**Product**
A small two-wheeled rover that is released from an amateur rocket, lands by parachute and drives itself to a set point.

**Who needs it**
A flight team that fits the rover to its own rocket and launch site. It loads its own navigation program and flies several times in a weekend.

**Must fit**
- Rocket bay: 146 mm bore, 240 mm long. The rover must slide out under its own weight.
- Parachute: ends in a loop of 2 mm braided cord.
- Site chargers: two-cell lithium packs, 7.4 V.
- Telemetry: 920 MHz band.

**Targets**
- Mass: 1.1 kg at most, without parachute.
- Landing: equal to a 1.3 m drop on hard ground, on one wheel or both.
- Parachute opening: 500 N, straight up or aslant.
- Parachute let go on command, with wind still pulling at 25 N.
- Speed: 0.5 m/s on level ground.
- Slope: 20 degrees on dry soil.
- Driving time: 30 minutes a charge, at 9 W average.
- Finds its way by satellite and logs the flight. Log read and program loaded over USB-C without opening the body.
- Battery out for charging within 5 minutes, with one screwdriver.

**Environment**
Outdoors on dry, dusty ground. No rain.

**Volume and cost**
- 10 a year.
- Unit cost: EUR 1,000 at most, parts and labour.

**Maker**
A small prototype machine shop. It has no money for moulds or dies made for this product, and one fitter assembles everything with hand tools.

---

**What the flight asks**

The parachute's opening and the landing size the structure; driving is mild. My sum of the pieces comes to about 940 g, and I calculate with that. A 1.3 m drop then brings 0.94 × 9.81 × 1.3 = 12 J. On a 20 degree slope the weight pulls back with 3.2 N, and soft soil adds about 0.9 N. At a 67.5 mm wheel radius that is 0.27 N m, or 0.14 N m per wheel.

**Lying along the tube**

With the axle across the bay, width and wheel diameter must share a 146 mm circle. A 100 mm wheel then leaves 106 mm of width, less than two 65 mm gearmotors end to end. With the axle along the tube, the wheels can be 135 mm and the rover 238 mm over its wheel screws. That leaves 5.5 mm around the tyres and 1 mm at each end.

The body is 57 mm square and 148 mm long. The motors lie back to back on the axle, with the circuit board above and the battery below.

**A tail that must unfold**

Two driven wheels need something to hold the body against their torque. A fixed tail that fits the bay could pass the tyres by at most 11 mm, with the tyres against the opposite wall, so it would touch the ground at most 40 mm behind the axle. There the slope's 0.27 N m would put about 7 N of the rover's 9 N on it and leave the wheels little grip. The tail therefore folds forward under the body, inside the tyres' circle, and opens to 136 mm behind the axle.

It is a 17 mm polyurethane rod, sawn and turned, on a pivot in a printed PA12 fork. Driving forward presses it against a stop. The spring is 1 mm stainless wire with 11 coils of 11 mm mean diameter. Its rate is 193,000 / (64 × 11 × 11.1) = 25 N mm per radian, so it gives about 39 N mm open and 116 folded. In the bay that puts 116 / 57 = 2 N on the wall, against 9 N of weight. A hard reverse lifts the tail, and nothing then holds the body. That stays open: the rover drives forward and turns by wheel speed, but its controller must also limit the torque in reverse and braking, to a value still to be worked out.

**Keeping the landing off the gearbox**

A wheel straight on the motor's 4 mm shaft is cheapest. But 500 N at the tyre's mid-plane, 32 mm from the gearbox, bends that shaft to 500 × 32 / 6.3 = 2,500 MPa. It would fail at the first landing.

Each wheel therefore has a turned hub in two sealed 6801 bearings, inside a housing that reaches into the wheel. The outer bearing sits 1.5 mm from the tyre's mid-plane. A hexagon fixed on the motor shaft sits loosely in the hub's socket and passes torque only.

For a landing on one tyre's rim I estimate a 740 N peak, about 500 N of it across the hub, and 14 N m of tilt. The tilt is the least certain, because it depends on how far the foam's rim gives way. With the bearings 20 mm apart, the tilt puts 700 N on each. At 10 mm it would be 1,400 N, above the static rating of 1,040 N. The cross load by itself puts about 540 N on the outer bearing. If tilt and cross load added fully it would see 1,240 N, also above the rating, so the bearings must be larger, and they are the first thing to test. A nylon washer behind the hub's flange takes blows toward the body, and a circlip keeps the wheel on.

**Tyres as the only suspension**

In a level landing each tyre takes 6 J. The lowest hard part, the tail's spring inside its fork, is 24.5 mm above the ground with the body level, and 18 mm when the body leans on its tail. I choose closed-cell EVA foam of 150 kg/m³ and estimate 17 mm of stroke, a mean of 6 J / 17 mm = 350 N per wheel. If one tyre takes all 12 J, that force needs 34 mm, twice the stroke. Before any flight the foam must be more than twice as firm, and the bearings larger, with housing, hub and core to match, since their load grows with it. Twice the force can put 2 × 1,240 = 2,480 N on the outer bearing. Even a 6001, 28 mm across and with a static rating of about 2,360 N, falls short of that, and its seat would leave less than 1 mm of metal beside the housing's screws. The grade of foam, the bearings and the room for their housing have still to be worked out. The model doesn't have these changes yet: it still has the 150 kg/m³ foam and the 6801 bearings, with the housing, hub and core that fit them. Moulded rubber would need a tool that ten rovers a year can't pay for. Foam sheet is laser-cut and its edges are routed.

The foam sits on a printed hexagonal core. Metal spacers carry the wheel screws' clamping force past the plastic.

**Motors and battery**

The gearmotors are bought 25 mm units with 75:1 gearboxes and encoders, rated 0.2 N m and 0.7 N m at peak. At 90 rpm the rover does 0.64 m/s. A 1.0 Ah pack holds 7.4 Wh, which is 49 minutes at 9 W.

**Letting the parachute go**

A hot wire could cut the cord, but then every rehearsal costs a new loop. I use a 3 mm stainless pin through the loop, drawn by a small servo. A 90 degree swing on a 5 mm crank moves the pin 7.3 mm, and its tip clears the slot by 0.8 mm. With 25 N on the loop and friction of 0.4 at cord and holes, the pin needs 20 N, or about 110 N mm at the servo. It gives 200 N mm at peak; its rated 60 would not do for a lasting pull.

The slot is 4.5 mm wide, so 500 N bends the pin to about 500 × 4.5 / 4 / 2.65 = 210 MPa. That is near the yield of soft 303 bar, and a bent pin could jam, or drop the rover on someone. The pin is therefore 17-4 PH stainless, turned and drilled soft and then hardened to H900, which yields at 1,170 MPa. The cord leaves through a rounded metal mouth 0.3 mm above the plastic housing's roof. Pulls from the side go into the milled bracket and the end plate, never into plastic or servo. The worst pull, level and toward the far wheel, puts about 1,500 N on the upper of the bracket's two M3 screws.

The price is an eye near one end of the body. The rover hangs aslant and lands on the other wheel first, which is why the bearings must be sized for a rim landing.

**A frame without tooling**

Four sawn 6061 bars, 10 × 6 mm, join two milled end plates. The cover is 1 mm 5052 sheet, laser-cut and folded twice. Its windows save mass, and 0.5 mm PET film behind most of them keeps dust out. A moulded shell would need a tool. The radio sits in a printed PA12 housing on top, because a metal one would block its antenna.

**Wiring and the order of work**

No wire crosses a turning joint. The motors, servo, receiver and radio have keyed plugs. Receiver and radio leads carry slack, so the cover lifts before they are unplugged.

The fitter screws the motor saddles between the lower rails, then adds the two drives, board, upper rails and release. The cover follows, then the bottom plate with battery and tail, and the wheels last. For charging, four screws free the bottom plate. They are spaced unequally, so it goes back one way only.

**Check against the brief**

- Bay: met, 135 mm diameter and 238 mm long with the tail folded. The 1 mm at each end is tight.
- Sliding out: to be tested; the tail presses the wall with 2 N against 9 N of weight.
- Mass: met as drawn, about 940 of 1,100 g by my sum; to be summed again with the firmer foam and larger bearings.
- 1.3 m landing: not met on one wheel with this foam and these bearings; after the change to be tested, bearings first. On one wheel, a tyre may have to take most of the 12 J and use up its stroke. On both, 6 J each already takes all 17 mm estimated for this foam; to be tested with the firmer one.
- 500 N opening load: to be tested; the pin sees 210 of its 1,170 MPa.
- Cord: met, the 7.5 × 4.5 mm slot leaves 2.25 mm on each side of the pin for the 2 mm cord.
- Release at 25 N: to be tested, 110 of 200 N mm.
- Speed: met, 0.64 m/s.
- Slope: torque is enough, 0.14 of 0.2 N m; grip to be tested.
- 30 minutes: met at 9 W, with 49 minutes. The 9 W average is to be tested.
- 7.4 V pack: met, two lithium polymer cells with a balance plug.
- Satellite guidance and flight log: to be tested. The compass lies close to the motors, so it is read with them off.
- 920 MHz: module fitted; range to be tested.
- USB-C: a 12.35 × 6.5 mm plug fits the 13 × 7.4 mm port in the rear face; reading the log and loading a program are to be tested.
- Battery in 5 minutes: to be tested; four screws, one driver.
- Several flights a weekend: not shown; foam and bearings must be checked after repeated drops.
- Dust: to be tested. The bearings are sealed, but the openings for release, USB, lamp, wires, antenna, straps, vents, switch and buttons are not. They need shields or plugs, which aren't in the model yet.
- Ten a year without moulds or dies: met, the made pieces are cut, machined, bent or printed.
- Hand tools: not shown for the bottom plate's four clinched studs; the shop must press them in beforehand.
- EUR 1,000: not costed; parts and labour must be summed before release. Sheet, bar, prints, cut foam and bought gearmotors serve it.

design.py (build123d, millimetres) builds the pieces and their assembly, and ends with product, the parts list, where each made piece names the folder of its shop programs. Its other words: bodies: what moves as one, the first standing still; joins: how the copies of a body hold; joints: a tree, each at 0 in the pose drawn; holds_by: the pair that keeps a setting, or hand, or load; lifted: off the floor for this move; stops: copies that meet at the end of a range; loops: pins that close a linkage; rolls: how it runs on the floor; springs: their two ends; cables: drawn only; order: each copy with the way it comes from, and how far; show: about six seconds of the product at work; along: threaded on before the wire is fixed; in_place: wound, tied or threaded where it sits; yearly: how many are made in a year; spec: the ratings, loads, sizes and flows of such a product; drives: what moves each axis; tolerances: datums, sizes and fits that matter, by piece. Part 1 of 2:

FILE: design.py
"""Body coordinates: origin in the middle of the axle, y along it, x toward the tail, z through the top face."""

import math

from build123d import *


# Fasteners
M2_CLEAR, M25_CLEAR, M3_CLEAR = 2.4, 2.9, 3.4
M3_INSERT, M25_INSERT, INSERT_L, INSERT_DEPTH = 4, 3.5, 4, 5.5
TAPPING_PILOT = 1.7
SUNK_HEAD, SUNK_BY = 6.72, 0.1  # ISO 10642 M3

# Cover, liners and bottom plate
BODY_W, BODY_L = 57, 148
HALF = BODY_W / 2
COVER_T, COVER_BEND, COVER_L, COVER_HEM = 1, 1, 143, -26.3
LINER_T, LINER_HALF, LINER_L = 0.5, 26.5, 139
INSIDE = HALF - COVER_T - LINER_T
BOTTOM_T = 1.5
SCREW_Y, SCREW_LOBE = 55.5, 4
TOP_R, SIDE_R = 1.5, 1.3
WINDOW_FRONT, WINDOW_REAR, WINDOW_END, SPINE = -23.5, 24.5, 68, 4.5
TOP_BOXES = [  # x0, x1, y0, y1
    (WINDOW_FRONT, -11.5, SPINE, 66.5),
    (WINDOW_FRONT, -9.5, -42.5, -18.5),
    (WINDOW_FRONT, -9.5, -WINDOW_END, -48),
    (-2.5, 9.5, -WINDOW_END, -62),
]
TOP_TRUSS = [
    [(4.7, -SPINE), (WINDOW_REAR, -SPINE), (WINDOW_REAR, -58.5)],
    [(-3, -3.5), (-3, -38), (10, -38)],
    [(WINDOW_FRONT, -SPINE), (-11, -SPINE), (WINDOW_FRONT, -17)],
    [(-7.5, -8), (-7.5, -15), (-14, -15)],
    [(17.5, -58.5), (17.5, -WINDOW_END), (24, -WINDOW_END), (24, -62.5)],
    [(4.7, SPINE), (WINDOW_REAR, SPINE), (WINDOW_REAR, 18.5), (9.8, 18.5)],
    [(-6, -2), (-6, 18.5), (1.5, 18.5)],
]
LAMP_SLOT_X, LAMP_SLOT_L, LAMP_SLOT_W = -5, 10, 4
ROUND_WINDOW_X, ROUND_WINDOW_D = 15.5, 4
RELEASE_WINDOW = (-3, 20.5, 25.5, 61.5)
FAN_TOP, FAN_BOTTOM, FAN_END, FAN_SPINE = 22.5, -20.5, 67, 3.7
SIDE_FAN = [  # y, z; one half of the front face. The rear face has the same
    [(17, FAN_TOP), (FAN_END, FAN_TOP), (FAN_END, 15.3)],
    [(22, 14.5), (FAN_END, 7), (FAN_END, FAN_BOTTOM)],
    [(10.5, 14.5), (52.5, FAN_BOTTOM), (31.5, FAN_BOTTOM)],
    [(FAN_SPINE, 11.5), (23, FAN_BOTTOM), (FAN_SPINE, FAN_BOTTOM)],
]
LINER_OPENINGS = [(-24, -11, 4, 28), (-24, -17.5, -42, -20), (6.5, 17.5, 5, 13)]  # switch, buttons, wires

# Chassis
RAIL_W, RAIL_H = 6, 10
RAIL_X, RAIL_Z = INSIDE - RAIL_W / 2, INSIDE - RAIL_H / 2
FLANGE_T, LAND_T, LAND_PLAY, SEAT_PLAY, RELIEF_R = 2, 2, 0.2, 0.1, 1.5
SEAT_X, SEAT_Z = INSIDE - RAIL_W - SEAT_PLAY, INSIDE - RAIL_H - SEAT_PLAY
RAIL_L = BODY_L - 2 * FLANGE_T
RAIL_TAP, RAIL_DRILL = 7.5, 9
MOTOR_Y = RAIL_L / 2 - LAND_T
DOOR_SCREWS_Y = (-45, 49)  # unequal, so that the door goes on one way only
SADDLE_Y, SADDLE_T, SADDLE_BORE, SADDLE_RING, SADDLE_LEG, SADDLE_TOP = 28, 8, 25, 13.8, 15.5, 13.7

# 25 mm gearmotor: two M3 holes 17 apart, 7 mm boss, 4 mm shaft with a flat at 3.5
GEARBOX_D, GEARBOX_L, CAN_D, CAN_L, ENCODER_D, ENCODER_L = 25, 23, 24.4, 31, 24, 11
MOTOR_HOLES, MOTOR_BOSS_D, MOTOR_BOSS_H, SHAFT_D, SHAFT_FLAT, SHAFT_L = 17, 7, 2.5, 4, 1.5, 12

# Wheel bearings
# A lip and a circlip keep the wheel on, the thrust washer takes blows toward the body, and a loose hexagon passes nothing but torque from the motor's shaft.
MOTOR_WALL, MOUNT_D, MOUNT_PLAY, MOUNT_T, MOUNT_PITCH, HEAD_ROOM_D, HEAD_ROOM_H = 3, 39, 0.03, 5, (28, 17), 24, 3
MOUNT_SCREWS = [(i * MOUNT_PITCH[0] / 2, j * MOUNT_PITCH[1] / 2) for i, j in ((-1, -1), (1, -1), (1, 1), (-1, 1))]
BOSS_D, BOSS_TOP, LIP_D, LIP_T, LEAD = 26, 34.5, 18, 1.5, 0.3
BEARING_D, BEARING_BORE, BEARING_W, BEARING_SPAN, RING_SPACER_D, RING_SPACER_BORE = 21, 12, 5, 20, 14, 12.4
SHOULDER_Z = BOSS_TOP - LIP_T
BEARINGS_Z = (SHOULDER_Z - BEARING_W - BEARING_SPAN, SHOULDER_Z - BEARING_W)
GROOVE_D, GROOVE_W, CLIP_T = 11.5, 1.1, 1  # DIN 471 12 x 1
GROOVE_Z = BEARINGS_Z[0] - GROOVE_W
THRUST_D, THRUST_BORE, THRUST_T, END_PLAY = 24, 15, 1, 0.3
DOG_FLATS, DOG_Z, DOG_PLAY, SOCKET_FLATS, SOCKET_END = 7, 4, 0.04, 7.2, 13
DOG_L = SHAFT_L - DOG_Z

TYRE_D, TYRE_W, TYRE_Y = 135, 25, 89.5
LUGS, NOTCH_DEPTH, NOTCH_FLOOR, NOTCH_MOUTH, LUG_R, LUG_BEVEL, LUG_PHASE = 12, 9, 10, 13, 1.2, 3, 10
WHEEL_ANGLE = 110
PINCH, TYRE_TIGHT = 1, 1  # the tyre is stretched over the core, glued to it, and pinched at both sides
INNER_DISC_D, INNER_DISC_T, DISC_SCREW_R = 52, 1.5, 19
OUTER_DISC_D, OUTER_DISC_T, BOLT_R = 49, 1, 10
CORE_FLATS, CORE_FLANGE_D, CORE_FLANGE_T, CORE_POCKET = 42, 52, 1.5, (9, 3.5)
CORE_L, CORE_Y = TYRE_W - 2 * PINCH, TYRE_Y + PINCH
HUB_D, HUB_START, HUB_SHOULDER_D, HUB_FACE, HUB_DRILL, HUB_DRILL_D, HUB_MOUTH_D = 28, 6, 14.5, 41, 26, 7.2, 8.6
JOURNAL_D = 12.01  # m6 for the 6801
HUB_BACK = BOSS_TOP + THRUST_T + END_PLAY
HUB_SPIGOT = MOTOR_Y + HUB_FACE - CORE_Y
SPACER_D, SPACER_BORE, SPACER_L = 6, 3.5, CORE_L + CORE_FLANGE_T - HUB_SPIGOT
PRINT_PLAY = 0.3

# Tail: a rod of 90 Shore A polyurethane. The ground presses it against a stop; for the bay it folds the other way, flat under the body and inside the tyres.
TAIL_D, TAIL_Z, TAIL_TIP, TIP_R = 17, -37, 136, 1.5
PIVOT_X, PIVOT_D, PIVOT_HOLE, ARBOR_D, ARBOR_L, PIVOT_TAP, PIVOT_DRILL, FOLD = 43, 6, 6.3, 8.5, 14, 8, 9.5, 180
CHEEK_T, CHEEK_R, FORK_PLAY, BRIDGE_T, TAIL_STOP_X, TAIL_STOP_L = 3, 5.5, 0.5, 3, 52, 4
FORK_Y1 = TAIL_D / 2 + FORK_PLAY
FORK_Y0 = -FORK_Y1 - ARBOR_L
TAIL_FOOT, TAIL_FOOT_T = (-12, HALF + 1, FORK_Y0 - CHEEK_T, 20.5), 2.5
TAIL_STUDS, STUD_D = [(x, y) for x in (-7, 15) for y in (-16.5, 16.5)], 3  # flush self-clinching studs
TAIL_L = TAIL_TIP - PIVOT_X
WIRE_D, COIL_R, COILS, COIL_PITCH, SPRING_LEG, SPRING_PRELOAD = 1, 5.5, 11, 1.1, 19, 90
HOOK_AT, HOOK_Y, HOOK_L, HOOK_R, HOOK_HOLE = 15, -9.7, 10, 2, 1.5
COIL_ANGLE = 360 * COILS + math.degrees(math.asin(COIL_R / HOOK_AT))
COIL_L, HOOK_LEG = COIL_PITCH * COIL_ANGLE / 360, math.sqrt(HOOK_AT ** 2 - COIL_R ** 2)

# Top housing
HOUSING_BOX, HOUSING_H, HOUSING_WALL = (-8, 22, 17, 63), 18.5, 1.5
HOUSING_WINDOW = (-1.5, 18.5, 43.5, 59.5)
HOUSING_STEP_Y, HOUSING_STEP_H, HOUSING_MOUTH_H, HOUSING_SILL_Y = 58, 2.5, 11, 25
HOUSING_SCREWS, HOUSING_BOSS_D, HOUSING_BOSS_H = [(-5.4, 21.5), (-5.4, 54), (18, 21.5)], 5, 7

# Parachute release; 23 x 12 servo with its screws 28 apart
SERVO_X, SERVO_Y, SERVO_L, SERVO_W, SERVO_NOSE, SERVO_PITCH, SERVO_TAB = 3.5, 50.5, 23, 12, 5.8, 28, 2
SERVO_BELOW, SERVO_ABOVE, SERVO_CAP, SPLINE_D, SPLINE_TOP = 16, 5.5, 9, 4.8, 12.5
SERVO_MID = SERVO_Y + SERVO_NOSE - SERVO_L / 2
SERVO_SCREWS = [(SERVO_X, SERVO_MID + way * SERVO_PITCH / 2) for way in (-1, 1)]
HORN_D, HORN_HUB_D, HORN_Z, DISC_Z, HORN_TOP, HORN_SEAT, CRANK, LOCKED, SWING = 13, 6.8, 9.4, 13.2, 15, 13.5, 5, 50, 90
DECK_Z, DECK_T, DECK_X0, DECK_X1, DECK_Y0, DECK_Y1 = 30, 4, -2.5, 20, 27.5, 61
FOOT_Y, FOOT_Z0, FOOT_Z1, FOOT_TAP, FOOT_DRILL = 50, 13, INSIDE - LAND_PLAY, 7.5, 9
FOOT_SCREWS = [(2, 23), (16.5, 16)]
GUIDE_X, GUIDE_Y, GUIDE_TOP, GAP_Y0, GAP_Y1, GAP_L, GAP_Z = 10, 39, 38.8, 54.5, 59, 7.5, 30.5
EYE_BOX, EYE_R, EYE_TOP, EYE_MOUTH_R, EYE_PLAY = (GUIDE_X, DECK_X1, GAP_Y0 - 2, DECK_Y1), 3, HALF + HOUSING_H + 0.3, 1, 0.5
SERVO_ROOM, MILL_R, SERVO_TAP, SERVO_DRILL = 0.5, 2.1, 4.8, 5.6
PIN_X, PIN_Z, PIN_D, PIN_HOLE, PIN_HEAD, PIN_L, PIN_LEAD = 15, 35, 3, 3.1, 6, 26, 0.5
LINK_L, LINK_D, LINK_HOLE, LINK_R, LINK_Z = 21, 1.5, 1.6, 3, 40.6
LINK_PROUD = 1.5  # the link's upper leg stands through the horn, so that it stays in when the round pin rolls in its guide
LINK_UP, LINK_DOWN = DECK_Z + HORN_TOP + LINK_PROUD - LINK_Z, LINK_Z - PIN_Z + PIN_HEAD / 2
CRANK_X, CRANK_Y = SERVO_X + CRANK * math.cos(math.radians(LOCKED)), SERVO_Y + CRANK * math.sin(math.radians(LOCKED))
LINK_ANGLE = math.degrees(math.asin((PIN_X - CRANK_X) / LINK_L))
PIN_Y = CRANK_Y - LINK_L * math.cos(math.radians(LINK_ANGLE))

# Satellite receiver
GPS_X, GPS_Y, GPS_PITCH, PATCH, PATCH_H, PATCH_ROOM = 3.5, -51.5, 21, 12, 4.5, 0.5
GPS_BOARD, GPS_BOARD_T, GPS_SPACER_D, GPS_SPACER_BORE, GPS_SPACER_L = 26, 1.2, 5, 3, 2
GPS_SCREWS = [(GPS_X + i * GPS_PITCH / 2, GPS_Y + j * GPS_PITCH / 2) for i in (-1, 1) for j in (-1, 1)]
GPS_Z = INSIDE - GPS_SPACER_L

# Battery and electronics
BATTERY_W, BATTERY_L, BATTERY_H, BATTERY_Y, PAD_T = 30, 106, 9, -10, 2  # soft foam below and above lets it swell, and keeps it off the saddles and the warm motors
STRAP_Y, STRAP_W, STRAP_T, STRAP_SLOT_W = 37.5, 10, 1, 2
STOP_X, STOP_W, STOP_L, STOP_H, STOP_GRIP = 2, 20, 6.5, 10, 0.2  # of the tyres' foam, and backed by the end plates
BOARD_HALF, BOARD_Y0, BOARD_Y1, PRONG_X, PRONG_Y, BOARD_T, BOARD_R = 20.5, -69, 32, -4, 50, 1.6, 1.5
BOARD_SCREW_X, BOARD_HOLE, DAMPER_D, DAMPER_T, DAMPER_SQUEEZE, SLEEVE_D, SLEEVE_BORE = 13, 3.7, 6.5, 1, 0.2, 3.5, 2.7
BOARD_SCREWS = [(i * BOARD_SCREW_X, j * SADDLE_Y) for i in (-1, 1) for j in (-1, 1)]
BOARD_Z = SADDLE_TOP + DAMPER_T - DAMPER_SQUEEZE
BOARD_TOP = BOARD_Z + BOARD_T
SLEEVE_L = BOARD_TOP - SADDLE_TOP
SWITCH_AT, SWITCH_W, SWITCH_L, SWITCH_H, SWITCH_THROW, KNOB, KNOB_TOP = (-16.5, 14.5), 6.6, 12.7, 6.4, 2.4, 3.8, 11.4
BUTTONS_AT, BUTTON_W, BUTTON_H, STEM_D, STEM_TOP, BUTTON_TRAVEL = [(-17.3, -21.7), (-17.3, -34.5)], 4.5, 3, 2.5, 12, 0.25  # START and MODE end just under the cover's face
GPS_SOCKET_AT, SERVO_SOCKET_AT, HOUSING_SOCKET_AT = (0, -28), (4, 21), (11.5, 14)
MOTOR_SOCKETS_AT = [(17.6, -14), (17.6, 14)]
USB_Y, USB_MOUTH_X, USB_C, USB_PORT = -41, 23, (8.9, 3.3, 9.2), (13, 7.4)  # the port in the rear face takes the 12.35 x 6.5 body of a USB-C plug
USB_Z = BOARD_Z - USB_C[1] / 2
SWITCH_PITCH, POWER_PIN_HOLE = 4.7, 1.8
PIGTAIL_AT, PIGTAIL_PITCH, PIGTAIL_HOLE = (-17, 42), 4.8, 1.6  # the battery's socket hangs on a lead that comes out with the door
THERMISTOR_AT, THERMISTOR_PITCH, THERMISTOR_HOLE = (-10, 42), 3.6, 0.6
XT30, XT30_X = (14, 5.2, 10), 13  # XT30(2+2): length, width, height
BATTERY_END = BATTERY_Y + BATTERY_L / 2
XT30_Y = BATTERY_END + STOP_L - STOP_GRIP + XT30[0] / 2
STOPS_Y = (BATTERY_END - BATTERY_L - STOP_L / 2, BATTERY_END + STOP_L / 2, XT30_Y + XT30[0] / 2 - STOP_GRIP + STOP_L / 2)  # the last two hold the mated plug between them
JST_XH3 = (9.8, 4.1, 7.5)
BALANCE_Y = STOPS_Y[1] + STOP_L / 2 - STOP_GRIP - JST_XH3[1] / 2
JST_PH6 = (13.9, 4.5, 6)
JST_GH3, JST_GH4, JST_GH5 = [(3.25 + 1.25 * ways, 4.25, 4.05) for ways in (3, 4, 5)]
XT30_GRIP, PH_GRIP, GH_GRIP, SHROUD, PLUG_TIGHT = 10, 2, 3, 0.7, 0.04
RADIO_BOX, RADIO_T = (-6, 7, 19.5, 42.5), 3
SENSOR_X, SENSOR_Y, SENSOR_Z, SENSOR_L, SENSOR_W = HOUSING_WINDOW[1], 47, 42.5, 10, 5.6

HEEL_X, HEEL_Z = TAIL_TIP - TIP_R, TAIL_D / 2 - TIP_R - TAIL_Z
PITCH = math.degrees(math.asin((TYRE_D / 2 - TIP_R) / math.hypot(HEEL_X, HEEL_Z)) - math.atan2(HEEL_Z, HEEL_X))
BODY = Location((0, 0, TYRE_D / 2), (0, PITCH, 0))

UP = (Align.CENTER, Align.CENTER, Align.MIN)
DOWN = (Align.CENTER, Align.CENTER, Align.MAX)


# ---------------------------------------------------------------- sketches

def rounded_box(x0, x1, y0, y1, radius):
    with BuildSketch() as sketch:
        with Locations(((x0 + x1) / 2, (y0 + y1) / 2)):
            RectangleRounded(x1 - x0, y1 - y0, radius)
    return sketch.sketch


def rounded_polygon(points, radius):
    turning = sum(a[0] * b[1] - b[0] * a[1] for a, b in zip(points, points[1:] + points[:1]))
    with BuildSketch() as sketch:
        Polygon(*(points if turning > 0 else points[::-1]), align=None)
        fillet(sketch.vertices(), radius)
    return sketch.sketch


def shared_openings():
    """What passes through both the cover's top and its liner."""
    with BuildSketch() as sketch:
        add(rounded_box(*RELEASE_WINDOW, TOP_R))
        with Locations((LAMP_SLOT_X, 0)):
            SlotOverall(LAMP_SLOT_L, LAMP_SLOT_W)
        with Locations((GPS_X, GPS_Y)):
            RectangleRounded(PATCH + 2 * PATCH_ROOM, PATCH + 2 * PATCH_ROOM, 2 * PATCH_ROOM)
        with Locations(*GPS_SCREWS):
            Circle(M25_CLEAR / 2)
        with Locations(*HOUSING_SCREWS):
            Circle(M2_CLEAR / 2)
    return sketch.sketch


def top_windows():
    with BuildSketch() as sketch:
        add(shared_openings())
        for box in TOP_BOXES:
            add(rounded_box(*box, TOP_R))
        for corners in TOP_TRUSS:
            add(rounded_polygon(corners, TOP_R))
        with Locations((ROUND_WINDOW_X, GPS_Y)):
            Circle(ROUND_WINDOW_D / 2)
    return sketch.sketch


def side_windows():
    """The fan of windows and the four screw holes of a side, in y and z."""
    with BuildSketch() as sketch:
        for way in (-1, 1):
            for corners in SIDE_FAN:
                add(rounded_polygon([(way * y, z) for y, z in corners], SIDE_R))
        with Locations((-SCREW_Y, RAIL_Z), (SCREW_Y, RAIL_Z)):
            Circle(SCREW_LOBE, mode=Mode.SUBTRACT)
        with GridLocations(2 * SCREW_Y, 2 * RAIL_Z, 2, 2):
            Circle(M3_CLEAR / 2)
    return sketch.sketch


def usb_port():
    """In the rear face, in y and z."""
    with BuildSketch() as sketch:
        with Locations((USB_Y, USB_Z)):
            RectangleRounded(*USB_PORT, 2)
    return sketch.sketch


def land_outline():
    """The raised cross of an end plate: the rails sit in its corners."""
    with BuildSketch() as sketch:
        Rectangle(2 * SEAT_X, 2 * (INSIDE - LAND_PLAY))
        Rectangle(2 * (INSIDE - LAND_PLAY), 2 * SEAT_Z)
        with GridLocations(2 * SEAT_X + RELIEF_R, 2 * SEAT_Z + RELIEF_R, 2, 2):
            Circle(RELIEF_R, mode=Mode.SUBTRACT)
    return sketch.sketch


def tyre_outline():
    radius = TYRE_D / 2
    floor = radius - NOTCH_DEPTH
    with BuildSketch() as sketch:
        Circle(radius)
        with PolarLocations(0, LUGS, LUG_PHASE):
            Polygon((floor, -NOTCH_FLOOR / 2), (radius, -NOTCH_MOUTH / 2), (radius, NOTCH_MOUTH / 2), (floor, NOTCH_FLOOR / 2), align=None, mode=Mode.SUBTRACT)
        fillet([corner for corner in sketch.vertices() if abs(corner.Y) > 0.01], LUG_R)
        RegularPolygon((CORE_FLATS - TYRE_TIGHT) / 2, 6, major_radius=False, mode=Mode.SUBTRACT)
    return sketch.sketch


def deck_outline():
    """The release bracket from above, with the bay for the servo."""
    bay = SERVO_L / 2 + SERVO_ROOM
    with BuildSketch() as sketch:
        with Locations((DECK_X0, DECK_Y0)):
            Rectangle(DECK_X1 - DECK_X0, MOTOR_Y - DECK_Y0, align=Align.MIN)
        add(rounded_box(DECK_X0 - 2 * MILL_R, GUIDE_X, SERVO_MID - bay, SERVO_MID + bay, MILL_R), mode=Mode.SUBTRACT)
    return sketch.sketch


def board_outline():
    corners = [(-BOARD_HALF, BOARD_Y0), (BOARD_HALF, BOARD_Y0), (BOARD_HALF, BOARD_Y1), (PRONG_X, BOARD_Y1), (PRONG_X, PRONG_Y), (-BOARD_HALF, PRONG_Y)]
    return rounded_polygon(corners, BOARD_R)


# ---------------------------------------------------------------- body

def make_cover():
    with BuildPart() as cover:
        with BuildSketch(Plane.XZ) as section:
            with Locations((0, COVER_HEM)):
                Rectangle(BODY_W, HALF - COVER_HEM, align=(Align.CENTER, Align.MIN))
            fillet(section.vertices().group_by(Axis.Y)[-1], COVER_BEND + COVER_T)
            with Locations((0, HALF - COVER_T)):
                RectangleRounded(BODY_W - 2 * COVER_T, 2 * BODY_W, COVER_BEND, align=(Align.CENTER, Align.MAX), mode=Mode.SUBTRACT)
        extrude(amount=COVER_L / 2, both=True)
        extrude(Plane.XY.offset(HALF) * top_windows(), amount=-COVER_T, mode=Mode.SUBTRACT)
        extrude(Plane.YZ * side_windows(), amount=BODY_W, both=True, mode=Mode.SUBTRACT)
        extrude(Plane.YZ * usb_port(), amount=BODY_W, mode=Mode.SUBTRACT)
    return cover.part


def make_top_liner():
    with BuildPart() as liner:
        with BuildSketch():
            RectangleRounded(2 * LINER_HALF, LINER_L, 1)
            add(shared_openings(), mode=Mode.SUBTRACT)
            for box in LINER_OPENINGS:
                add(rounded_box(*box, 1), mode=Mode.SUBTRACT)
            with Locations(*BUTTONS_AT):
                Circle(STEM_D / 2 + 0.75, mode=Mode.SUBTRACT)
        extrude(amount=LINER_T)
    return liner.part


def make_side_liner():
    with BuildPart() as liner:
        with BuildSketch():
            RectangleRounded(LINER_L, 2 * LINER_HALF, 1)
            with GridLocations(2 * SCREW_Y, 2 * RAIL_Z, 2, 2):
                Circle(M3_CLEAR / 2, mode=Mode.SUBTRACT)
        extrude(amount=LINER_T)
    return liner.part


def make_rear_liner():
    with BuildPart() as liner:
        add(make_side_liner())
        extrude(usb_port(), amount=LINER_T, mode=Mode.SUBTRACT)
    return liner.part


def make_bottom_plate():
    with BuildPart() as plate:
        with BuildSketch():
            RectangleRounded(BODY_W, COVER_L, 1)
            with Locations(*[(i * RAIL_X, y) for i in (-1, 1) for y in DOOR_SCREWS_Y]):
                Circle(M3_CLEAR / 2, mode=Mode.SUBTRACT)
            with Locations(*TAIL_STUDS):
                Circle(STUD_D / 2, mode=Mode.SUBTRACT)
            with GridLocations(BATTERY_W + STRAP_T, 2 * STRAP_Y, 2, 2):
                SlotCenterToCenter(STRAP_W, STRAP_SLOT_W, rotation=90, mode=Mode.SUBTRACT)
        extrude(amount=BOTTOM_T)
    return plate.part


BRACKET_HOLES = [(-x, z) for x, z in FOOT_SCREWS]  # for the release bracket on the right; on the left they vent the barometer


def make_end_plate():
    """z = 0 is the face that the gearmotor is screwed to; the bearing housing sits in the recess on the other side."""
    with BuildPart() as plate:
        extrude(land_outline(), amount=LAND_T)
        with BuildSketch(Plane.XY.offset(LAND_T)):
            RectangleRounded(BODY_W, BODY_W, COVER_BEND + COVER_T)
        extrude(amount=FLANGE_T)
        with Locations((0, 0, MOTOR_WALL)):
            Cylinder(MOUNT_D / 2, FLANGE_T, align=UP, mode=Mode.SUBTRACT)
        Hole(MOTOR_BOSS_D / 2)
        chamfer(plate.edges().filter_by(GeomType.CIRCLE).group_by(Axis.Z)[0].sort_by(SortBy.RADIUS)[-1], LEAD)
        with GridLocations(MOTOR_HOLES, 0, 2, 1):
            Hole(M3_CLEAR / 2)
        with GridLocations(2 * RAIL_X, 2 * RAIL_Z, 2, 2):
            Hole(M3_CLEAR / 2)
        with Locations(*MOUNT_SCREWS, *BRACKET_HOLES):
            Hole(M3_CLEAR / 2)
    return plate.part


def blind_tap(tap_depth, drill_depth, thread=3, drill=2.5, point_angle=118):
    """A blind tapped hole that goes from z = 0 downward."""
    with BuildPart() as hole:
        with BuildSketch(Plane.XZ):
            cone = drill / 2 / math.tan(math.radians(point_angle / 2))
            Polygon((0, 0), (0, -drill_depth - cone), (drill / 2, -drill_depth), (drill / 2, -tap_depth), (thread / 2, -tap_depth), (thread / 2, 0), align=None)
        revolve(axis=Axis.Z)
    return hole.part


def make_upper_rail():
    with BuildPart() as rail:
        Box(RAIL_W, RAIL_L, RAIL_H)
        with Locations(*[Plane((0, way * RAIL_L / 2, 0), z_dir=(0, way, 0)) for way in (-1, 1)]):
            add(blind_tap(RAIL_TAP, RAIL_DRILL), mode=Mode.SUBTRACT)
        with Locations(Plane.YZ):
            with GridLocations(2 * SCREW_Y, 0, 2, 1):
                Hole(1.5)
    return rail.part


def make_lower_rail():
    with BuildPart() as rail:
        add(make_upper_rail())
        with Locations(*[(0, y) for y in DOOR_SCREWS_Y]):
            Hole(1.5)
        with Locations(Plane.YZ.offset(RAIL_W / 2)):
            with GridLocations(2 * SADDLE_Y, 0, 2, 1):
                CounterSinkHole(M3_CLEAR / 2, SUNK_HEAD / 2 + SUNK_BY, counter_sink_angle=90)
    return rail.part


def make_motor_saddle():
    """Lies flat: its y is the body's z."""
    rail_side, rail_top, arch = INSIDE - RAIL_W, RAIL_H - INSIDE, BOARD_SCREW_X + 4
    half = [(SADDLE_LEG, -SADDLE_RING), (SADDLE_LEG, 0.5 - INSIDE), (rail_side, 0.5 - INSIDE), (rail_side, rail_top), (RAIL_X + 1, rail_top), (RAIL_X + 1, -SADDLE_RING), (arch, 0), (arch, SADDLE_TOP)]
    with BuildPart() as saddle:
        with BuildSketch():
            Polygon(*half, *[(-x, y) for x, y in reversed(half)], align=None)
            Circle(SADDLE_RING)
            Circle(SADDLE_BORE / 2, mode=Mode.SUBTRACT)
        extrude(amount=SADDLE_T / 2, both=True)
        chamfer(saddle.edges().filter_by(GeomType.CIRCLE).filter_by(lambda e: e.radius < SADDLE_RING - 1), 0.5)
        with Locations(*[Plane((way * rail_side, -RAIL_Z, 0), z_dir=(way, 0, 0)) for way in (-1, 1)]):
            Cylinder(M3_INSERT / 2, INSERT_DEPTH, align=DOWN, mode=Mode.SUBTRACT)
        with Locations(*[Plane((way * BOARD_SCREW_X, SADDLE_TOP, 0), z_dir=(0, 1, 0)) for way in (-1, 1)]):
            Cylinder(M25_INSERT / 2, INSERT_L + 1, align=DOWN, mode=Mode.SUBTRACT)
    return saddle.part


# ---------------------------------------------------------------- wheels

def make_bearing_housing():
    """z is measured from the gearmotor's face."""
    flange, boss, seat, room = (MOUNT_D - MOUNT_PLAY) / 2, BOSS_D / 2, BEARING_D / 2, MOTOR_WALL + HEAD_ROOM_H
    with BuildPart() as housing:
        with BuildSketch(Plane.XZ):
            Polygon((HEAD_ROOM_D / 2, MOTOR_WALL), (flange - LEAD, MOTOR_WALL), (flange, MOTOR_WALL + LEAD), (flange, MOTOR_WALL + MOUNT_T), (boss, MOTOR_WALL + MOUNT_T),
                    (boss, BOSS_TOP - LEAD), (boss - LEAD, BOSS_TOP), (LIP_D / 2, BOSS_TOP), (LIP_D / 2, SHOULDER_Z), (seat, SHOULDER_Z),
                    (seat, room + 2 * LEAD), (seat + 2 * LEAD, room), (HEAD_ROOM_D / 2, room), align=None)
        revolve(axis=Axis.Z)
        with Locations(*MOUNT_SCREWS):
            Hole(1.5)
    return housing.part


def make_hub():
    """z is measured from the gearmotor's face."""
    bore, mouth, journal, groove = HUB_DRILL_D / 2, HUB_MOUTH_D / 2, JOURNAL_D / 2, GROOVE_D / 2
    with BuildPart() as hub:
        with BuildSketch(Plane.XZ):
            Polygon((mouth, HUB_START), (journal - LEAD, HUB_START), (journal, HUB_START + LEAD), (journal, GROOVE_Z), (groove, GROOVE_Z), (groove, BEARINGS_Z[0]), (journal, BEARINGS_Z[0]),
                    (journal, SHOULDER_Z), (HUB_SHOULDER_D / 2, SHOULDER_Z), (HUB_SHOULDER_D / 2, HUB_BACK), (HUB_D / 2, HUB_BACK), (HUB_D / 2, HUB_FACE - LEAD), (HUB_D / 2 - LEAD, HUB_FACE),
                    (0, HUB_FACE), (0, HUB_DRILL + bore / math.tan(math.radians(59))), (bore, HUB_DRILL), (bore, HUB_START + mouth - bore), align=None)
        revolve(axis=Axis.Z)
        with BuildSketch():
            RegularPolygon(SOCKET_FLATS / 2, 6, major_radius=False)
        extrude(amount=SOCKET_END, mode=Mode.SUBTRACT)
        with PolarLocations(BOLT_R, 3):
            Hole(1.5)
    return hub.part


def make_drive_dog():
    """Its bore has the flat of the motor's shaft."""
    with BuildPart() as dog:
        with BuildSketch():
            RegularPolygon(DOG_FLATS / 2, 6, major_radius=False)
        extrude(amount=DOG_L)
        with BuildSketch():
            Circle((SHAFT_D + DOG_PLAY) / 2)
            with Locations((SHAFT_FLAT + DOG_PLAY / 2, 0)):
                Rectangle(SHAFT_D, SHAFT_D, align=(Align.MIN, Align.CENTER), mode=Mode.SUBTRACT)
        extrude(amount=DOG_L, mode=Mode.SUBTRACT)
    return dog.part


def ring(outer, bore, length):
    with BuildPart() as part:
        with BuildSketch():
            Circle(outer / 2)
            Circle(bore / 2, mode=Mode.SUBTRACT)
        extrude(amount=length)
    return part.part


def make_thrust_washer():
    return ring(THRUST_D, THRUST_BORE, THRUST_T)


def make_bearing_spacer():
    return ring(RING_SPACER_D, RING_SPACER_BORE, BEARING_SPAN - BEARING_W)


def make_wheel_spacer():
    return ring(SPACER_D, SPACER_BORE, SPACER_L)


def make_tyre():
    radius = TYRE_D / 2
    with BuildPart() as tyre:
        Cylinder(radius + 1, TYRE_W, align=UP)
        chamfer(tyre.edges().filter_by(GeomType.CIRCLE), LUG_BEVEL + 1)
        extrude(tyre_outline(), amount=TYRE_W, mode=Mode.INTERSECT)
    return tyre.part


def make_wheel_core():
    seat = CORE_L + CORE_FLANGE_T
    with BuildPart() as core:
        with BuildSketch():
            RegularPolygon(CORE_FLATS / 2, 6, major_radius=False)
        extrude(amount=CORE_L)
        with Locations((0, 0, CORE_L)):
            Cylinder(CORE_FLANGE_D / 2, CORE_FLANGE_T + OUTER_DISC_T, align=UP)
        with Locations((0, 0, seat)):
            Cylinder((OUTER_DISC_D + PRINT_PLAY) / 2, OUTER_DISC_T, align=UP, mode=Mode.SUBTRACT)
        Cylinder((HUB_D + PRINT_PLAY) / 2, HUB_SPIGOT, align=UP, mode=Mode.SUBTRACT)
        with PolarLocations(BOLT_R, 3):
            Hole((SPACER_D + PRINT_PLAY) / 2)
        with PolarLocations(DISC_SCREW_R, 3):
            Cylinder(TAPPING_PILOT / 2, 7, align=UP, mode=Mode.SUBTRACT)
        with PolarLocations(DISC_SCREW_R, 3, 60):  # lightening holes
            Cylinder(3, CORE_L, align=UP, mode=Mode.SUBTRACT)
        with BuildSketch():
            with PolarLocations((CORE_FLATS + HUB_D) / 4, 6, 30):
                SlotOverall(*CORE_POCKET, rotation=90)
        extrude(amount=CORE_L, mode=Mode.SUBTRACT)
        chamfer(core.edges().group_by(Axis.Z)[0].filter_by(GeomType.CIRCLE).sort_by(SortBy.RADIUS)[-1], 0.5)
    return core.part


def make_inner_disc():
    with BuildPart() as disc:
        with BuildSketch():
            Circle(INNER_DISC_D / 2)
            Circle((HUB_D + PRINT_PLAY) / 2, mode=Mode.SUBTRACT)
            with PolarLocations(DISC_SCREW_R, 3):
                Circle(M2_CLEAR / 2, mode=Mode.SUBTRACT)
        extrude(amount=INNER_DISC_T)
    return disc.part


def make_outer_disc():
    with BuildPart() as disc:
        with BuildSketch():
            Circle(OUTER_DISC_D / 2)
            with PolarLocations(BOLT_R, 3):
                Circle(M3_CLEAR / 2, mode=Mode.SUBTRACT)
        extrude(amount=OUTER_DISC_T)
    return disc.part


# ---------------------------------------------------------------- tail

def make_tail_bracket():
    """A fork under the bottom plate, bridged behind the body. The origin lies on the tail's axis, under the axle."""
    top, (x0, x1, y0, _) = -HALF - TAIL_Z, TAIL_FOOT
    sole, roof, end = top - TAIL_FOOT_T, top + FORK_PLAY, TAIL_STOP_X + TAIL_STOP_L
    cheek = [(x0, top), (x0, sole), (PIVOT_X - 4, -CHEEK_R), (PIVOT_X + 4, -CHEEK_R), (end, sole), (end, roof + BRIDGE_T), (x1, roof + BRIDGE_T), (x1, top)]
    with BuildPart() as bracket:
        extrude(Plane.XY.offset(top) * rounded_box(*TAIL_FOOT, 1), amount=-TAIL_FOOT_T)
        with Locations((x0, 0, sole)):  # the folded tail lies here
            Box(x1 - x0, 2 * FORK_Y1, TAIL_FOOT_T, align=(Align.MIN, Align.CENTER, Align.MIN), mode=Mode.SUBTRACT)
        with BuildSketch(Plane.XZ.offset(-FORK_Y0), Plane.XZ.offset(-FORK_Y1 - CHEEK_T)) as side:
            Polygon(*cheek, align=None)
            fillet(side.vertices().group_by(Axis.Y)[0], CHEEK_R)
        extrude(amount=CHEEK_T)
        with Locations((x1, FORK_Y0, roof)):
            Box(end - x1, FORK_Y1 - FORK_Y0, BRIDGE_T, align=Align.MIN)
        with Locations((TAIL_STOP_X, FORK_Y0, sole)):  # the stop, hollowed to the rod
            Box(TAIL_STOP_L, FORK_Y1 - FORK_Y0, roof - sole, align=Align.MIN)
        with BuildSketch(Plane.YZ.offset(TAIL_STOP_X)):
            Circle(TAIL_D / 2)
        extrude(amount=TAIL_STOP_L, mode=Mode.SUBTRACT)
        with Locations(*[(x, y, top) for x, y in TAIL_STUDS]):
            Hole(M3_CLEAR / 2)
        with Locations(Plane((PIVOT_X, 0, 0), z_dir=(0, 1, 0))):
            Hole(M3_CLEAR / 2)
    return bracket.part


def make_tail_rod():
    """The origin lies on the pivot, amid the rounded root."""
    with BuildPart() as rod:
        with BuildSketch(Plane.XZ) as section:
            with Locations((0, -TAIL_D / 2)):
                Rectangle(TAIL_D / 2, TAIL_L + TAIL_D / 2, align=Align.MIN)
            fillet(section.vertices().group_by(Axis.X)[-1].sort_by(Axis.Y)[-1], TIP_R)
            with Locations((0, -TAIL_D / 2)):
                Rectangle(TAIL_D / 2, TAIL_D / 2, align=Align.MIN, mode=Mode.SUBTRACT)
            Circle(TAIL_D / 2)
            split(bisect_by=Plane.YZ)
        revolve(axis=Axis.Z)
        for z, hole in ((0, PIVOT_HOLE), (HOOK_AT, HOOK_HOLE)):
            with Locations(Plane((0, 0, z), z_dir=(0, 1, 0))):
                Hole(hole / 2)
    return rod.part


def make_tail_pivot():
    """The spring's arbor and the rod's pin, clamped between the cheeks."""
    length = FORK_Y1 - FORK_Y0
    with BuildPart() as pivot:
        Cylinder(ARBOR_D / 2, ARBOR_L, align=UP)
        Cylinder(PIVOT_D / 2, length, align=UP)
        chamfer(pivot.edges().group_by(Axis.Z)[-1], LEAD)
        with Locations(Plane((0, 0, 0), z_dir=(0, 0, -1)), (0, 0, length)):
            add(blind_tap(PIVOT_TAP, PIVOT_DRILL), mode=Mode.SUBTRACT)
    return pivot.part


def make_tail_spring():
    """A torsion spring about the pivot. One leg bears on the bracket's foot, the other hooks into the rod."""
    leaves = Vector(0, HOOK_Y, COIL_R).rotate(Axis.Y, COIL_ANGLE)
    with BuildPart() as spring:
        with BuildSketch(Plane.XY):
            with Locations((COIL_R, HOOK_Y - COIL_L / 2)):
                SlotCenterToCenter(COIL_L + 0.1, WIRE_D + 0.02, rotation=90)
        revolve(axis=Axis.Y)
        with BuildSketch(Plane.YZ):
            with Locations((HOOK_Y - COIL_L, COIL_R)):
                Circle(WIRE_D / 2)
        extrude(amount=-SPRING_LEG)
        with BuildLine() as leg:
            FilletPolyline(leaves, (HOOK_AT, HOOK_Y, 0), (HOOK_AT, HOOK_Y + HOOK_L, 0), radius=HOOK_R)
        with BuildSketch(Plane.XZ.offset(-HOOK_Y - HOOK_L)):
            with Locations((HOOK_AT, 0)):
                Circle(WIRE_D / 2)
        sweep(path=leg.wire())
    return spring.part


# ---------------------------------------------------------------- parachute release

def make_top_housing():
    """z = 0 lies on the cover."""
    x0, x1, y0, y1 = HOUSING_BOX
    wall, eye = HOUSING_WALL, [edge + way * EYE_PLAY for edge, way in zip(EYE_BOX, (-1, 1, -1, 1))]
    with BuildPart() as housing:
        extrude(rounded_box(*HOUSING_BOX, 0.6), amount=HOUSING_H)
        chamfer(housing.edges().group_by(Axis.Z)[-1], 0.3)
        with Locations((x0 + wall, HOUSING_SILL_Y)):
            Box(x1 - x0 - 2 * wall, y1 - wall - HOUSING_SILL_Y, HOUSING_H - wall, align=Align.MIN, mode=Mode.SUBTRACT)
        with Locations((x0 + wall, y0 + wall, wall)):
            Box(x1 - x0 - 2 * wall, HOUSING_SILL_Y - y0, HOUSING_H - 2 * wall, align=Align.MIN, mode=Mode.SUBTRACT)
        with Locations((x0 + wall, y0, wall)):
            Box(x1 - x0 - 2 * wall, wall, HOUSING_MOUTH_H, align=Align.MIN, mode=Mode.SUBTRACT)
        with Locations((x0, HOUSING_STEP_Y)):
            Box(x1 - x0, y1 - HOUSING_STEP_Y, HOUSING_STEP_H, align=Align.MIN, mode=Mode.SUBTRACT)
        with Locations((SENSOR_X, SENSOR_Y, SENSOR_Z - SENSOR_W / 2 - HALF)):  # seat of the light sensor
            Box(x1 - wall - SENSOR_X, SENSOR_L, SENSOR_W + wall / 2, align=(Align.MIN, Align.CENTER, Align.MIN))
        with BuildSketch(Plane.XY.offset(HOUSING_H)):
            add(rounded_box(*HOUSING_WINDOW, 1))
            add(rounded_box(*eye, EYE_R))  # the bracket's eye fills this corner of the window
        extrude(amount=-wall, mode=Mode.SUBTRACT)
        with Locations(*HOUSING_SCREWS):
            Cylinder(HOUSING_BOSS_D / 2, HOUSING_BOSS_H, align=UP)
            Cylinder(TAPPING_PILOT / 2, HOUSING_BOSS_H, align=UP, mode=Mode.SUBTRACT)
    return housing.part


def make_release_bracket():
    side = [(DECK_Y0, DECK_Z - DECK_T), (FOOT_Y, DECK_Z - DECK_T), (FOOT_Y, FOOT_Z0), (MOTOR_Y, FOOT_Z0), (MOTOR_Y, FOOT_Z1), (DECK_Y1, FOOT_Z1), (DECK_Y1, DECK_Z), (DECK_Y0, DECK_Z)]
    with BuildPart() as bracket:
        with BuildSketch(Plane.YZ.offset(DECK_X0)):
            Polygon(*side, align=None)
        extrude(amount=DECK_X1 - DECK_X0)
        extrude(deck_outline(), amount=DECK_Z, mode=Mode.INTERSECT)
        with Locations((GUIDE_X, GUIDE_Y, DECK_Z)):
            Box(DECK_X1 - GUIDE_X, DECK_Y1 - GUIDE_Y, GUIDE_TOP - DECK_Z, align=Align.MIN)
        extrude(Plane.XY.offset(GUIDE_TOP) * rounded_box(*EYE_BOX, EYE_R), amount=EYE_TOP - GUIDE_TOP)
        with BuildSketch(Plane.XY.offset(GAP_Z)):  # the parachute's loop lies here
            with Locations((PIN_X, (GAP_Y0 + GAP_Y1) / 2)):
                SlotOverall(GAP_L, GAP_Y1 - GAP_Y0)
        extrude(amount=EYE_TOP - GAP_Z, mode=Mode.SUBTRACT)
        fillet(bracket.faces().sort_by(Axis.Z)[-1].inner_wires().edges(), EYE_MOUTH_R)
        with Locations(Plane((PIN_X, DECK_Y1, PIN_Z), z_dir=(0, 1, 0))):
            Hole(PIN_HOLE / 2)
        with Locations(*[(x, y, DECK_Z) for x, y in SERVO_SCREWS]):
            add(blind_tap(SERVO_TAP, SERVO_DRILL, 2, 1.6), mode=Mode.SUBTRACT)
        with Locations(*[Plane((x, MOTOR_Y, z), z_dir=(0, 1, 0)) for x, z in FOOT_SCREWS]):
            add(blind_tap(FOOT_TAP, FOOT_DRILL), mode=Mode.SUBTRACT)
    return bracket.part


def make_release_pin():
    with BuildPart() as pin:
        Cylinder(PIN_HEAD / 2, PIN_HEAD)
        Cylinder(PIN_D / 2, PIN_L, align=UP)
        chamfer(pin.edges().group_by(Axis.Z)[-1], PIN_LEAD)
        with Locations(Plane.XZ):
            Hole(LINK_HOLE / 2)
    return pin.part


def make_release_link():
    """A Z of piano wire, captive between the horn above it and the pin's head below."""
    with BuildPart() as link:
        with BuildLine() as wire:
            FilletPolyline((0, 0, LINK_UP), (0, 0, 0), (LINK_L, 0, 0), (LINK_L, 0, -LINK_DOWN), radius=LINK_R)
        with BuildSketch(Plane.XY.offset(LINK_UP)):
            Circle(LINK_D / 2)
        sweep(path=wire.wire())
        chamfer(link.faces().filter_by(Plane.XY).edges(), LEAD)
    return link.part


# ---------------------------------------------------------------- electrics

def make_main_board():
    with BuildPart() as board:
        extrude(board_outline(), amount=BOARD_T)
        with Locations(*BOARD_SCREWS):
            Hole(BOARD_HOLE / 2)
        for spot, pitch, pins, hole in ((SWITCH_AT, SWITCH_PITCH, 3, POWER_PIN_HOLE), (PIGTAIL_AT, PIGTAIL_PITCH, 2, PIGTAIL_HOLE), (THERMISTOR_AT, THERMISTOR_PITCH, 2, THERMISTOR_HOLE)):
            with Locations(spot), GridLocations(0, pitch, 1, pins):
                Hole(hole / 2)
    return board.part


def make_board_damper():
    return ring(DAMPER_D, BOARD_HOLE, DAMPER_T)


def make_board_sleeve():
    """The screw is tightened on it, and not on the rubber."""
    return ring(SLEEVE_D, SLEEVE_BORE, SLEEVE_L)


def make_receiver_spacer():
    return ring(GPS_SPACER_D, GPS_SPACER_BORE, GPS_SPACER_L)


def make_battery_pad():
    with BuildPart() as pad:
        with BuildSketch():
            RectangleRounded(BATTERY_W, BATTERY_L, 3)
        extrude(amount=PAD_T)
    return pad.part


def make_battery_stop():
    """The middle stop's notch holds the balance plug."""
    with BuildPart() as stop:
        with BuildSketch():
            RectangleRounded(STOP_W, STOP_L, 1)
            with Locations((0, STOP_L / 2)):
                Rectangle(JST_XH3[0] - 2 * STOP_GRIP, 2 * (JST_XH3[1] + STOP_GRIP), mode=Mode.SUBTRACT)
        extrude(amount=STOP_H)
    return stop.part


# ---------------------------------------------------------------- bought parts

def make_gearmotor():
    with BuildPart() as motor:
        Cylinder(GEARBOX_D / 2, GEARBOX_L, align=DOWN)
        Cylinder(CAN_D / 2, GEARBOX_L + CAN_L, align=DOWN)
        Cylinder(ENCODER_D / 2, GEARBOX_L + CAN_L + ENCODER_L, align=DOWN)
        chamfer(motor.edges().group_by(Axis.Z)[0], 1)
        Cylinder((MOTOR_BOSS_D - 0.04) / 2, MOTOR_BOSS_H, align=UP)
        with Locations((0, 0, MOTOR_BOSS_H)):
            Hole(SHAFT_D / 2 + 0.02, MOTOR_BOSS_H + 10.1)
        with GridLocations(MOTOR_HOLES, 0, 2, 1):
            Hole(1.5, 6.5)
    return motor.part


def make_gearmotor_shaft():
    with BuildPart() as shaft:
        with Locations((0, 0, -10)):
            Cylinder((SHAFT_D - 0.02) / 2, SHAFT_L + 10, align=UP)
        chamfer(shaft.edges().group_by(Axis.Z)[-1], 0.3)
        with Locations((SHAFT_FLAT, 0, DOG_Z)):
            Box(SHAFT_D, SHAFT_D, SHAFT_L, align=(Align.MIN, Align.CENTER, Align.MIN), mode=Mode.SUBTRACT)
    return shaft.part


def make_bearing_outer_ring():
    return ring(BEARING_D, 15.4, BEARING_W)


def make_bearing_inner_ring():
    return ring(14.9, BEARING_BORE, BEARING_W)


def make_circlip():
    """DIN 471."""
    with BuildPart() as clip:
        with BuildSketch():
            Circle(GROOVE_D / 2 + 1.5)
            with Locations((GROOVE_D / 2 + 1.6, 0)):
                RectangleRounded(3.3, 7, 1)
                with GridLocations(0, 4, 1, 2):
                    Circle(0.85, mode=Mode.SUBTRACT)
                Rectangle(5, 1, mode=Mode.SUBTRACT)
            Circle(GROOVE_D / 2, mode=Mode.SUBTRACT)
        extrude(amount=CLIP_T)
    return clip.part


def make_servo():
    """The origin lies on the output shaft, level with the underside of the tabs."""
    mid = SERVO_MID - SERVO_Y
    with BuildPart() as servo:
        with BuildSketch(Plane.XY.offset(-SERVO_BELOW)):
            with Locations((0, mid)):
                RectangleRounded(SERVO_W, SERVO_L, 1)
        extrude(amount=SERVO_BELOW + SERVO_ABOVE)
        with BuildSketch():
            with Locations((0, mid)):
                RectangleRounded(SERVO_W - 0.5, SERVO_PITCH + 4.4, 1)
                with GridLocations(0, SERVO_PITCH, 1, 2):
                    Circle(1.1, mode=Mode.SUBTRACT)
        extrude(amount=SERVO_TAB)
        Cylinder(5.6, SERVO_CAP, align=UP)
        with Locations((0, 0, SERVO_CAP)):
            Hole(2.43, 6.1)
    return servo.part


def make_servo_output():
    with BuildPart() as output:
        with Locations((0, 0, SPLINE_TOP)):
            Cylinder(SPLINE_D / 2, SPLINE_TOP - SERVO_CAP + 6, align=DOWN)
            Hole(1, 6)
    return output.part


def make_servo_horn():
    with BuildPart() as horn:
        with Locations((0, 0, HORN_TOP)):
            Cylinder(HORN_HUB_D / 2, HORN_TOP - HORN_Z, align=DOWN)
            Cylinder(HORN_D / 2, HORN_TOP - DISC_Z, align=DOWN)
        fillet(horn.edges().group_by(Axis.Z)[-1], 0.4)
        Cylinder((SPLINE_D - PLUG_TIGHT) / 2, SPLINE_TOP, align=UP, mode=Mode.SUBTRACT)
        with Locations((0, 0, HORN_TOP)):
            CounterBoreHole(1.1, 2.3, HORN_TOP - HORN_SEAT)
        with Locations((CRANK, 0, HORN_TOP)):
            Hole(LINK_HOLE / 2)
    return horn.part


def make_receiver():
    """z = 0 is the upper face of its board."""
    with BuildPart() as receiver:
        with BuildSketch():
            RectangleRounded(GPS_BOARD, GPS_BOARD, 2)
            with GridLocations(GPS_PITCH, GPS_PITCH, 2, 2):
                Circle(M25_CLEAR / 2, mode=Mode.SUBTRACT)
        extrude(amount=-GPS_BOARD_T)
        Box(10, 12, GPS_BOARD_T + 2.2, align=DOWN)
    return receiver.part


def make_patch_antenna():
    with BuildPart() as patch:
        with BuildSketch():
            RectangleRounded(PATCH, PATCH, 1.4)
        extrude(amount=PATCH_H)
        chamfer(patch.edges().group_by(Axis.Z)[-1], 0.4)
        with Locations((0.8, 0, PATCH_H)):  # feed pin
            Cone(1.3, 0.7, 0.4, align=UP)
    return patch.part


def make_radio():
    x0, x1, y0, y1 = RADIO_BOX
    with BuildPart() as radio:
        extrude(rounded_box(*RADIO_BOX, 0.5), amount=-1)
        extrude(rounded_box(x0 + 1, x1 - 1, y0 + 6, y1 - 5, 0.5), amount=-RADIO_T)
    return radio.part


def make_light_sensor():
    with BuildPart() as sensor:
        Box(SENSOR_L, SENSOR_W, 0.8, align=UP)
        with Locations((0, -1.4)):
            Box(2, 1.5, 1.5, align=UP)
    return sensor.part


def make_battery():
    with BuildPart() as battery:
        Box(BATTERY_W, BATTERY_L, BATTERY_H, align=UP)
        fillet(battery.edges(), 1.5)
    return battery.part


def make_battery_strap():
    high = BOTTOM_T + 2 * PAD_T + BATTERY_H
    with BuildPart() as strap:
        with BuildSketch(Plane.XZ):
            add(rounded_box(-BATTERY_W / 2 - STRAP_T, BATTERY_W / 2 + STRAP_T, -STRAP_T, high + STRAP_T, 1.5))
            Rectangle(BATTERY_W, high, align=(Align.CENTER, Align.MIN), mode=Mode.SUBTRACT)
        extrude(amount=STRAP_W / 2, both=True)
    return strap.part


def make_switch():
    with BuildPart() as switch:
        Box(SWITCH_W, SWITCH_L, SWITCH_H, align=UP)
        with Locations((0, 0, SWITCH_H)):
            Box(KNOB + 0.1, KNOB + SWITCH_THROW, 3.05, align=DOWN, mode=Mode.SUBTRACT)
    return switch.part

def make_switch_knob():
    with BuildPart() as knob:
        with Locations((0, 0, SWITCH_H - 3)):
            Box(KNOB, KNOB, KNOB_TOP - SWITCH_H + 3, align=UP)
        chamfer(knob.edges().group_by(Axis.Z)[-1], 0.4)
    return knob.part


def make_button():
    with BuildPart() as button:
        Box(BUTTON_W, BUTTON_W, BUTTON_H, align=UP)
        with Locations((0, 0, BUTTON_H)):
            Hole(STEM_D / 2 + 0.03, BUTTON_H / 2 + BUTTON_TRAVEL)
    return button.part


def make_button_stem():
    with BuildPart() as stem:
        with Locations((0, 0, STEM_TOP)):
            Cylinder(STEM_D / 2, STEM_TOP - BUTTON_H / 2, align=DOWN)
        fillet(stem.edges().group_by(Axis.Z)[-1], 0.4)
    return stem.part


def make_usb_socket():
    """USB-C; the mouth lies on z = 0."""
    length, width, depth = USB_C
    with BuildPart() as socket:
        with BuildSketch():
            RectangleRounded(length, width, 1.3)
        extrude(amount=-depth)
        with BuildSketch():
            SlotOverall(8.34, 2.56)
            Rectangle(6.69, 0.7, mode=Mode.SUBTRACT)
        extrude(amount=-6.2, mode=Mode.SUBTRACT)
    return socket.part


def make_balance_plug():
    """JST XH, three ways, with its two key ribs."""
    length, width, height = JST_XH3
    with BuildPart() as plug:
        Box(length, width, height, align=UP)
        with Locations((0, width / 2, 1)):
            Box(4, 1, height, align=UP, mode=Mode.SUBTRACT)
    return plug.part


def make_socket(length, width, height):
    """A shrouded socket, open toward +z, with a key in one wall."""
    with BuildPart() as socket:
        Box(length, width, height, align=UP)
        with Locations((0, 0, 1)):
            Box(length - 2 * SHROUD, width - 2 * SHROUD, height, align=UP, mode=Mode.SUBTRACT)
            Box(2, width / 2, height, align=(Align.CENTER, Align.MIN, Align.MIN), mode=Mode.SUBTRACT)
    return socket.part


def make_plug(length, width, height, grip):
    with BuildPart() as plug:
        with Locations((0, 0, 1)):
            Box(length - 2 * SHROUD + PLUG_TIGHT, width - 2 * SHROUD + PLUG_TIGHT, height - 1, align=UP)
            Box(2, width / 2, height - 1, align=(Align.CENTER, Align.MIN, Align.MIN))
        with Locations((0, 0, height)):
            Box(length - 0.6, width - 0.6, grip, align=UP)
    return plug.part


def shank(d, length, tip):
    with BuildPart() as part:
        Cylinder(d / 2, length, align=DOWN)
        chamfer(part.edges().group_by(Axis.Z)[0], tip)
    return part.part


def hex_socket(flats, top, depth):
    with BuildPart() as part:
        with BuildSketch(Plane.XY.offset(top)):
            RegularPolygon(flats / 2, 6, major_radius=False)
        extrude(amount=-depth)
    return part.part


def make_pan_screw(d, length, head, height, tip=0.3):
    """ISO 7045, or a pan-head tapping screw."""
    with BuildPart() as screw:
        Cylinder(head / 2, height, align=UP)
        fillet(screw.edges().group_by(Axis.Z)[-1], height / 2)
        with Locations((0, 0, height)):
            for turn in (0, 90):
                Box(d, d / 4, height / 2, rotation=(0, 0, turn), align=DOWN, mode=Mode.SUBTRACT)
        add(shank(d, length, tip))
    return screw.part


def make_cap_screw(length):
    """ISO 4762 M3."""
    with BuildPart() as screw:
        Cylinder(2.75, 3, align=UP)
        chamfer(screw.edges().group_by(Axis.Z)[-1], 0.25)
        add(hex_socket(2.5, 3, 1.65), mode=Mode.SUBTRACT)
        add(shank(3, length, 0.35))
    return screw.part


def make_stud(length):
    with BuildPart() as stud:
        Cylinder(STUD_D / 2, length, align=UP)
        chamfer(stud.edges().group_by(Axis.Z)[-1], 0.35)
    return stud.part


def make_sunk_screw(length):
    """ISO 10642 M3."""
    with BuildPart() as screw:
        Cone(1.5, SUNK_HEAD / 2, SUNK_HEAD / 2 - 1.5, align=DOWN)
        add(shank(3, length, 0.3))
        add(hex_socket(2, 0, 1.3), mode=Mode.SUBTRACT)
    return screw.part


def make_nut(d, flats, height, collar=0):
    with BuildPart() as nut:
        with BuildSketch():
            RegularPolygon(flats / 2, 6, major_radius=False)
        extrude(amount=height)
        Cylinder(flats / 2 - 0.2, height + collar, align=UP)
        Hole(d / 2)
    return nut.part


def make_insert(outer, d):
    with BuildPart() as insert:
        Cylinder(outer / 2, INSERT_L, align=DOWN)
        Hole(d / 2)
    return insert.part


# ---------------------------------------------------------------- placing

X, Y, Z = Vector(1, 0, 0), Vector(0, 1, 0), Vector(0, 0, 1)
SIDES = (-1, 1)  # left, right


def at(x, y, z, axis=Z, across=None):
    """A place in body coordinates, with the piece's z along axis and its x along across."""
    return BODY * Plane((x, y, z), x_dir=across or (Y if abs(axis.X) else X), z_dir=axis).location


def on_axle(side, y, angle=0):
    """On the axle, y from the middle, with the piece's z pointing outward."""
    return at(0, side * y, 0, side * Y, -side * X) * Rot(0, 0, angle)


def on_wheel(side, y, radius=0, turn=0):
    return on_axle(side, y, WHEEL_ANGLE + turn) * Pos(radius, 0, 0)


def point(x, y, z):
    return list((BODY * Pos(x, y, z)).position)


def way(direction):
    return list(Vector(direction).normalized().rotate(Axis.Y, PITCH))


THIRDS = (0, 120, 240)
DISC_Y = CORE_Y + CORE_L + CORE_FLANGE_T
ROOF = HALF + HOUSING_H - HOUSING_WALL
BATTERY_Z = BOTTOM_T + PAD_T - HALF
GH_AXIS = BOARD_TOP + JST_GH4[1] / 2
XT30_Z = BOTTOM_T - HALF + XT30[1] / 2
BALANCE_Z = BOTTOM_T - HALF + JST_XH3[2]
BATTERY_PLACE = at(XT30_X, XT30_Y, XT30_Z, -X)
MOTOR_PLACES = [at(*spot, BOARD_Z, -Z, side * Y) for side, spot in zip(SIDES, MOTOR_SOCKETS_AT)]
GPS_PLACE = at(GPS_SOCKET_AT[0], GPS_SOCKET_AT[1] + JST_GH4[2] / 2, GH_AXIS, -Y, X)
SERVO_PLACE = at(SERVO_SOCKET_AT[0], SERVO_SOCKET_AT[1] - JST_GH3[2] / 2, GH_AXIS, Y, -X)
HOUSING_PLACE = at(HOUSING_SOCKET_AT[0], HOUSING_SOCKET_AT[1] + JST_GH5[2] / 2, GH_AXIS, -Y, X)

if __name__ == "__main__":
    end_plate, upper_rail, lower_rail, saddle = make_end_plate(), make_upper_rail(), make_lower_rail(), make_motor_saddle()
    gearmotor, shaft, outer_ring, inner_ring = make_gearmotor(), make_gearmotor_shaft(), make_bearing_outer_ring(), make_bearing_inner_ring()
    bearing_housing, bearing_spacer, circlip, dog = make_bearing_housing(), make_bearing_spacer(), make_circlip(), make_drive_dog()
    hub, thrust_washer, spacer, tyre, core = make_hub(), make_thrust_washer(), make_wheel_spacer(), make_tyre(), make_wheel_core()
    inner_disc, outer_disc, damper, receiver_spacer, strap = make_inner_disc(), make_outer_disc(), make_board_damper(), make_receiver_spacer(), make_battery_strap()
    motor_socket, motor_plug = make_socket(*JST_PH6), make_plug(*JST_PH6, PH_GRIP)
    frame_screw, small_screw, servo_screw = make_pan_screw(3, 8, 5.6, 2.4), make_pan_screw(2.5, 8, 5, 2.1), make_pan_screw(2, 6, 4, 1.6)
    board_screw, tapping_screw = make_pan_screw(2.5, 6, 5, 2.1), make_pan_screw(2.2, 6.5, 4.2, 1.8, 0.8)
    cover_screw, cap_screw = make_pan_screw(3, 6, 5.6, 2.4), make_cap_screw(10)
    sleeve, battery_pad, battery_stop, button, stem = make_board_sleeve(), make_battery_pad(), make_battery_stop(), make_button(), make_button_stem()
    stud, saddle_screw = make_stud(10), make_sunk_screw(10)
    small_nut, lock_nut, m3_insert, m25_insert = make_nut(2.5, 5, 2), make_nut(3, 5.5, 2.4, 1.6), make_insert(M3_INSERT, 3), make_insert(M25_INSERT, 2.5)

    assembly = Compound(children=[
        at(0, 0, 0) * make_cover(),  # Cover-1
        at(0, 0, INSIDE) * make_top_liner(),  # Top liner-1
        at(-INSIDE, 0, 0, -X) * make_side_liner(),  # Side liner-1
        at(INSIDE, 0, 0, X) * make_rear_liner(),  # Rear liner-1
        at(0, 0, -HALF) * make_bottom_plate(),  # Bottom plate-1
        *[on_axle(s, MOTOR_Y) * end_plate for s in SIDES],  # End plate
        *[at(i * RAIL_X, 0, RAIL_Z) * upper_rail for i in SIDES],  # Upper rail
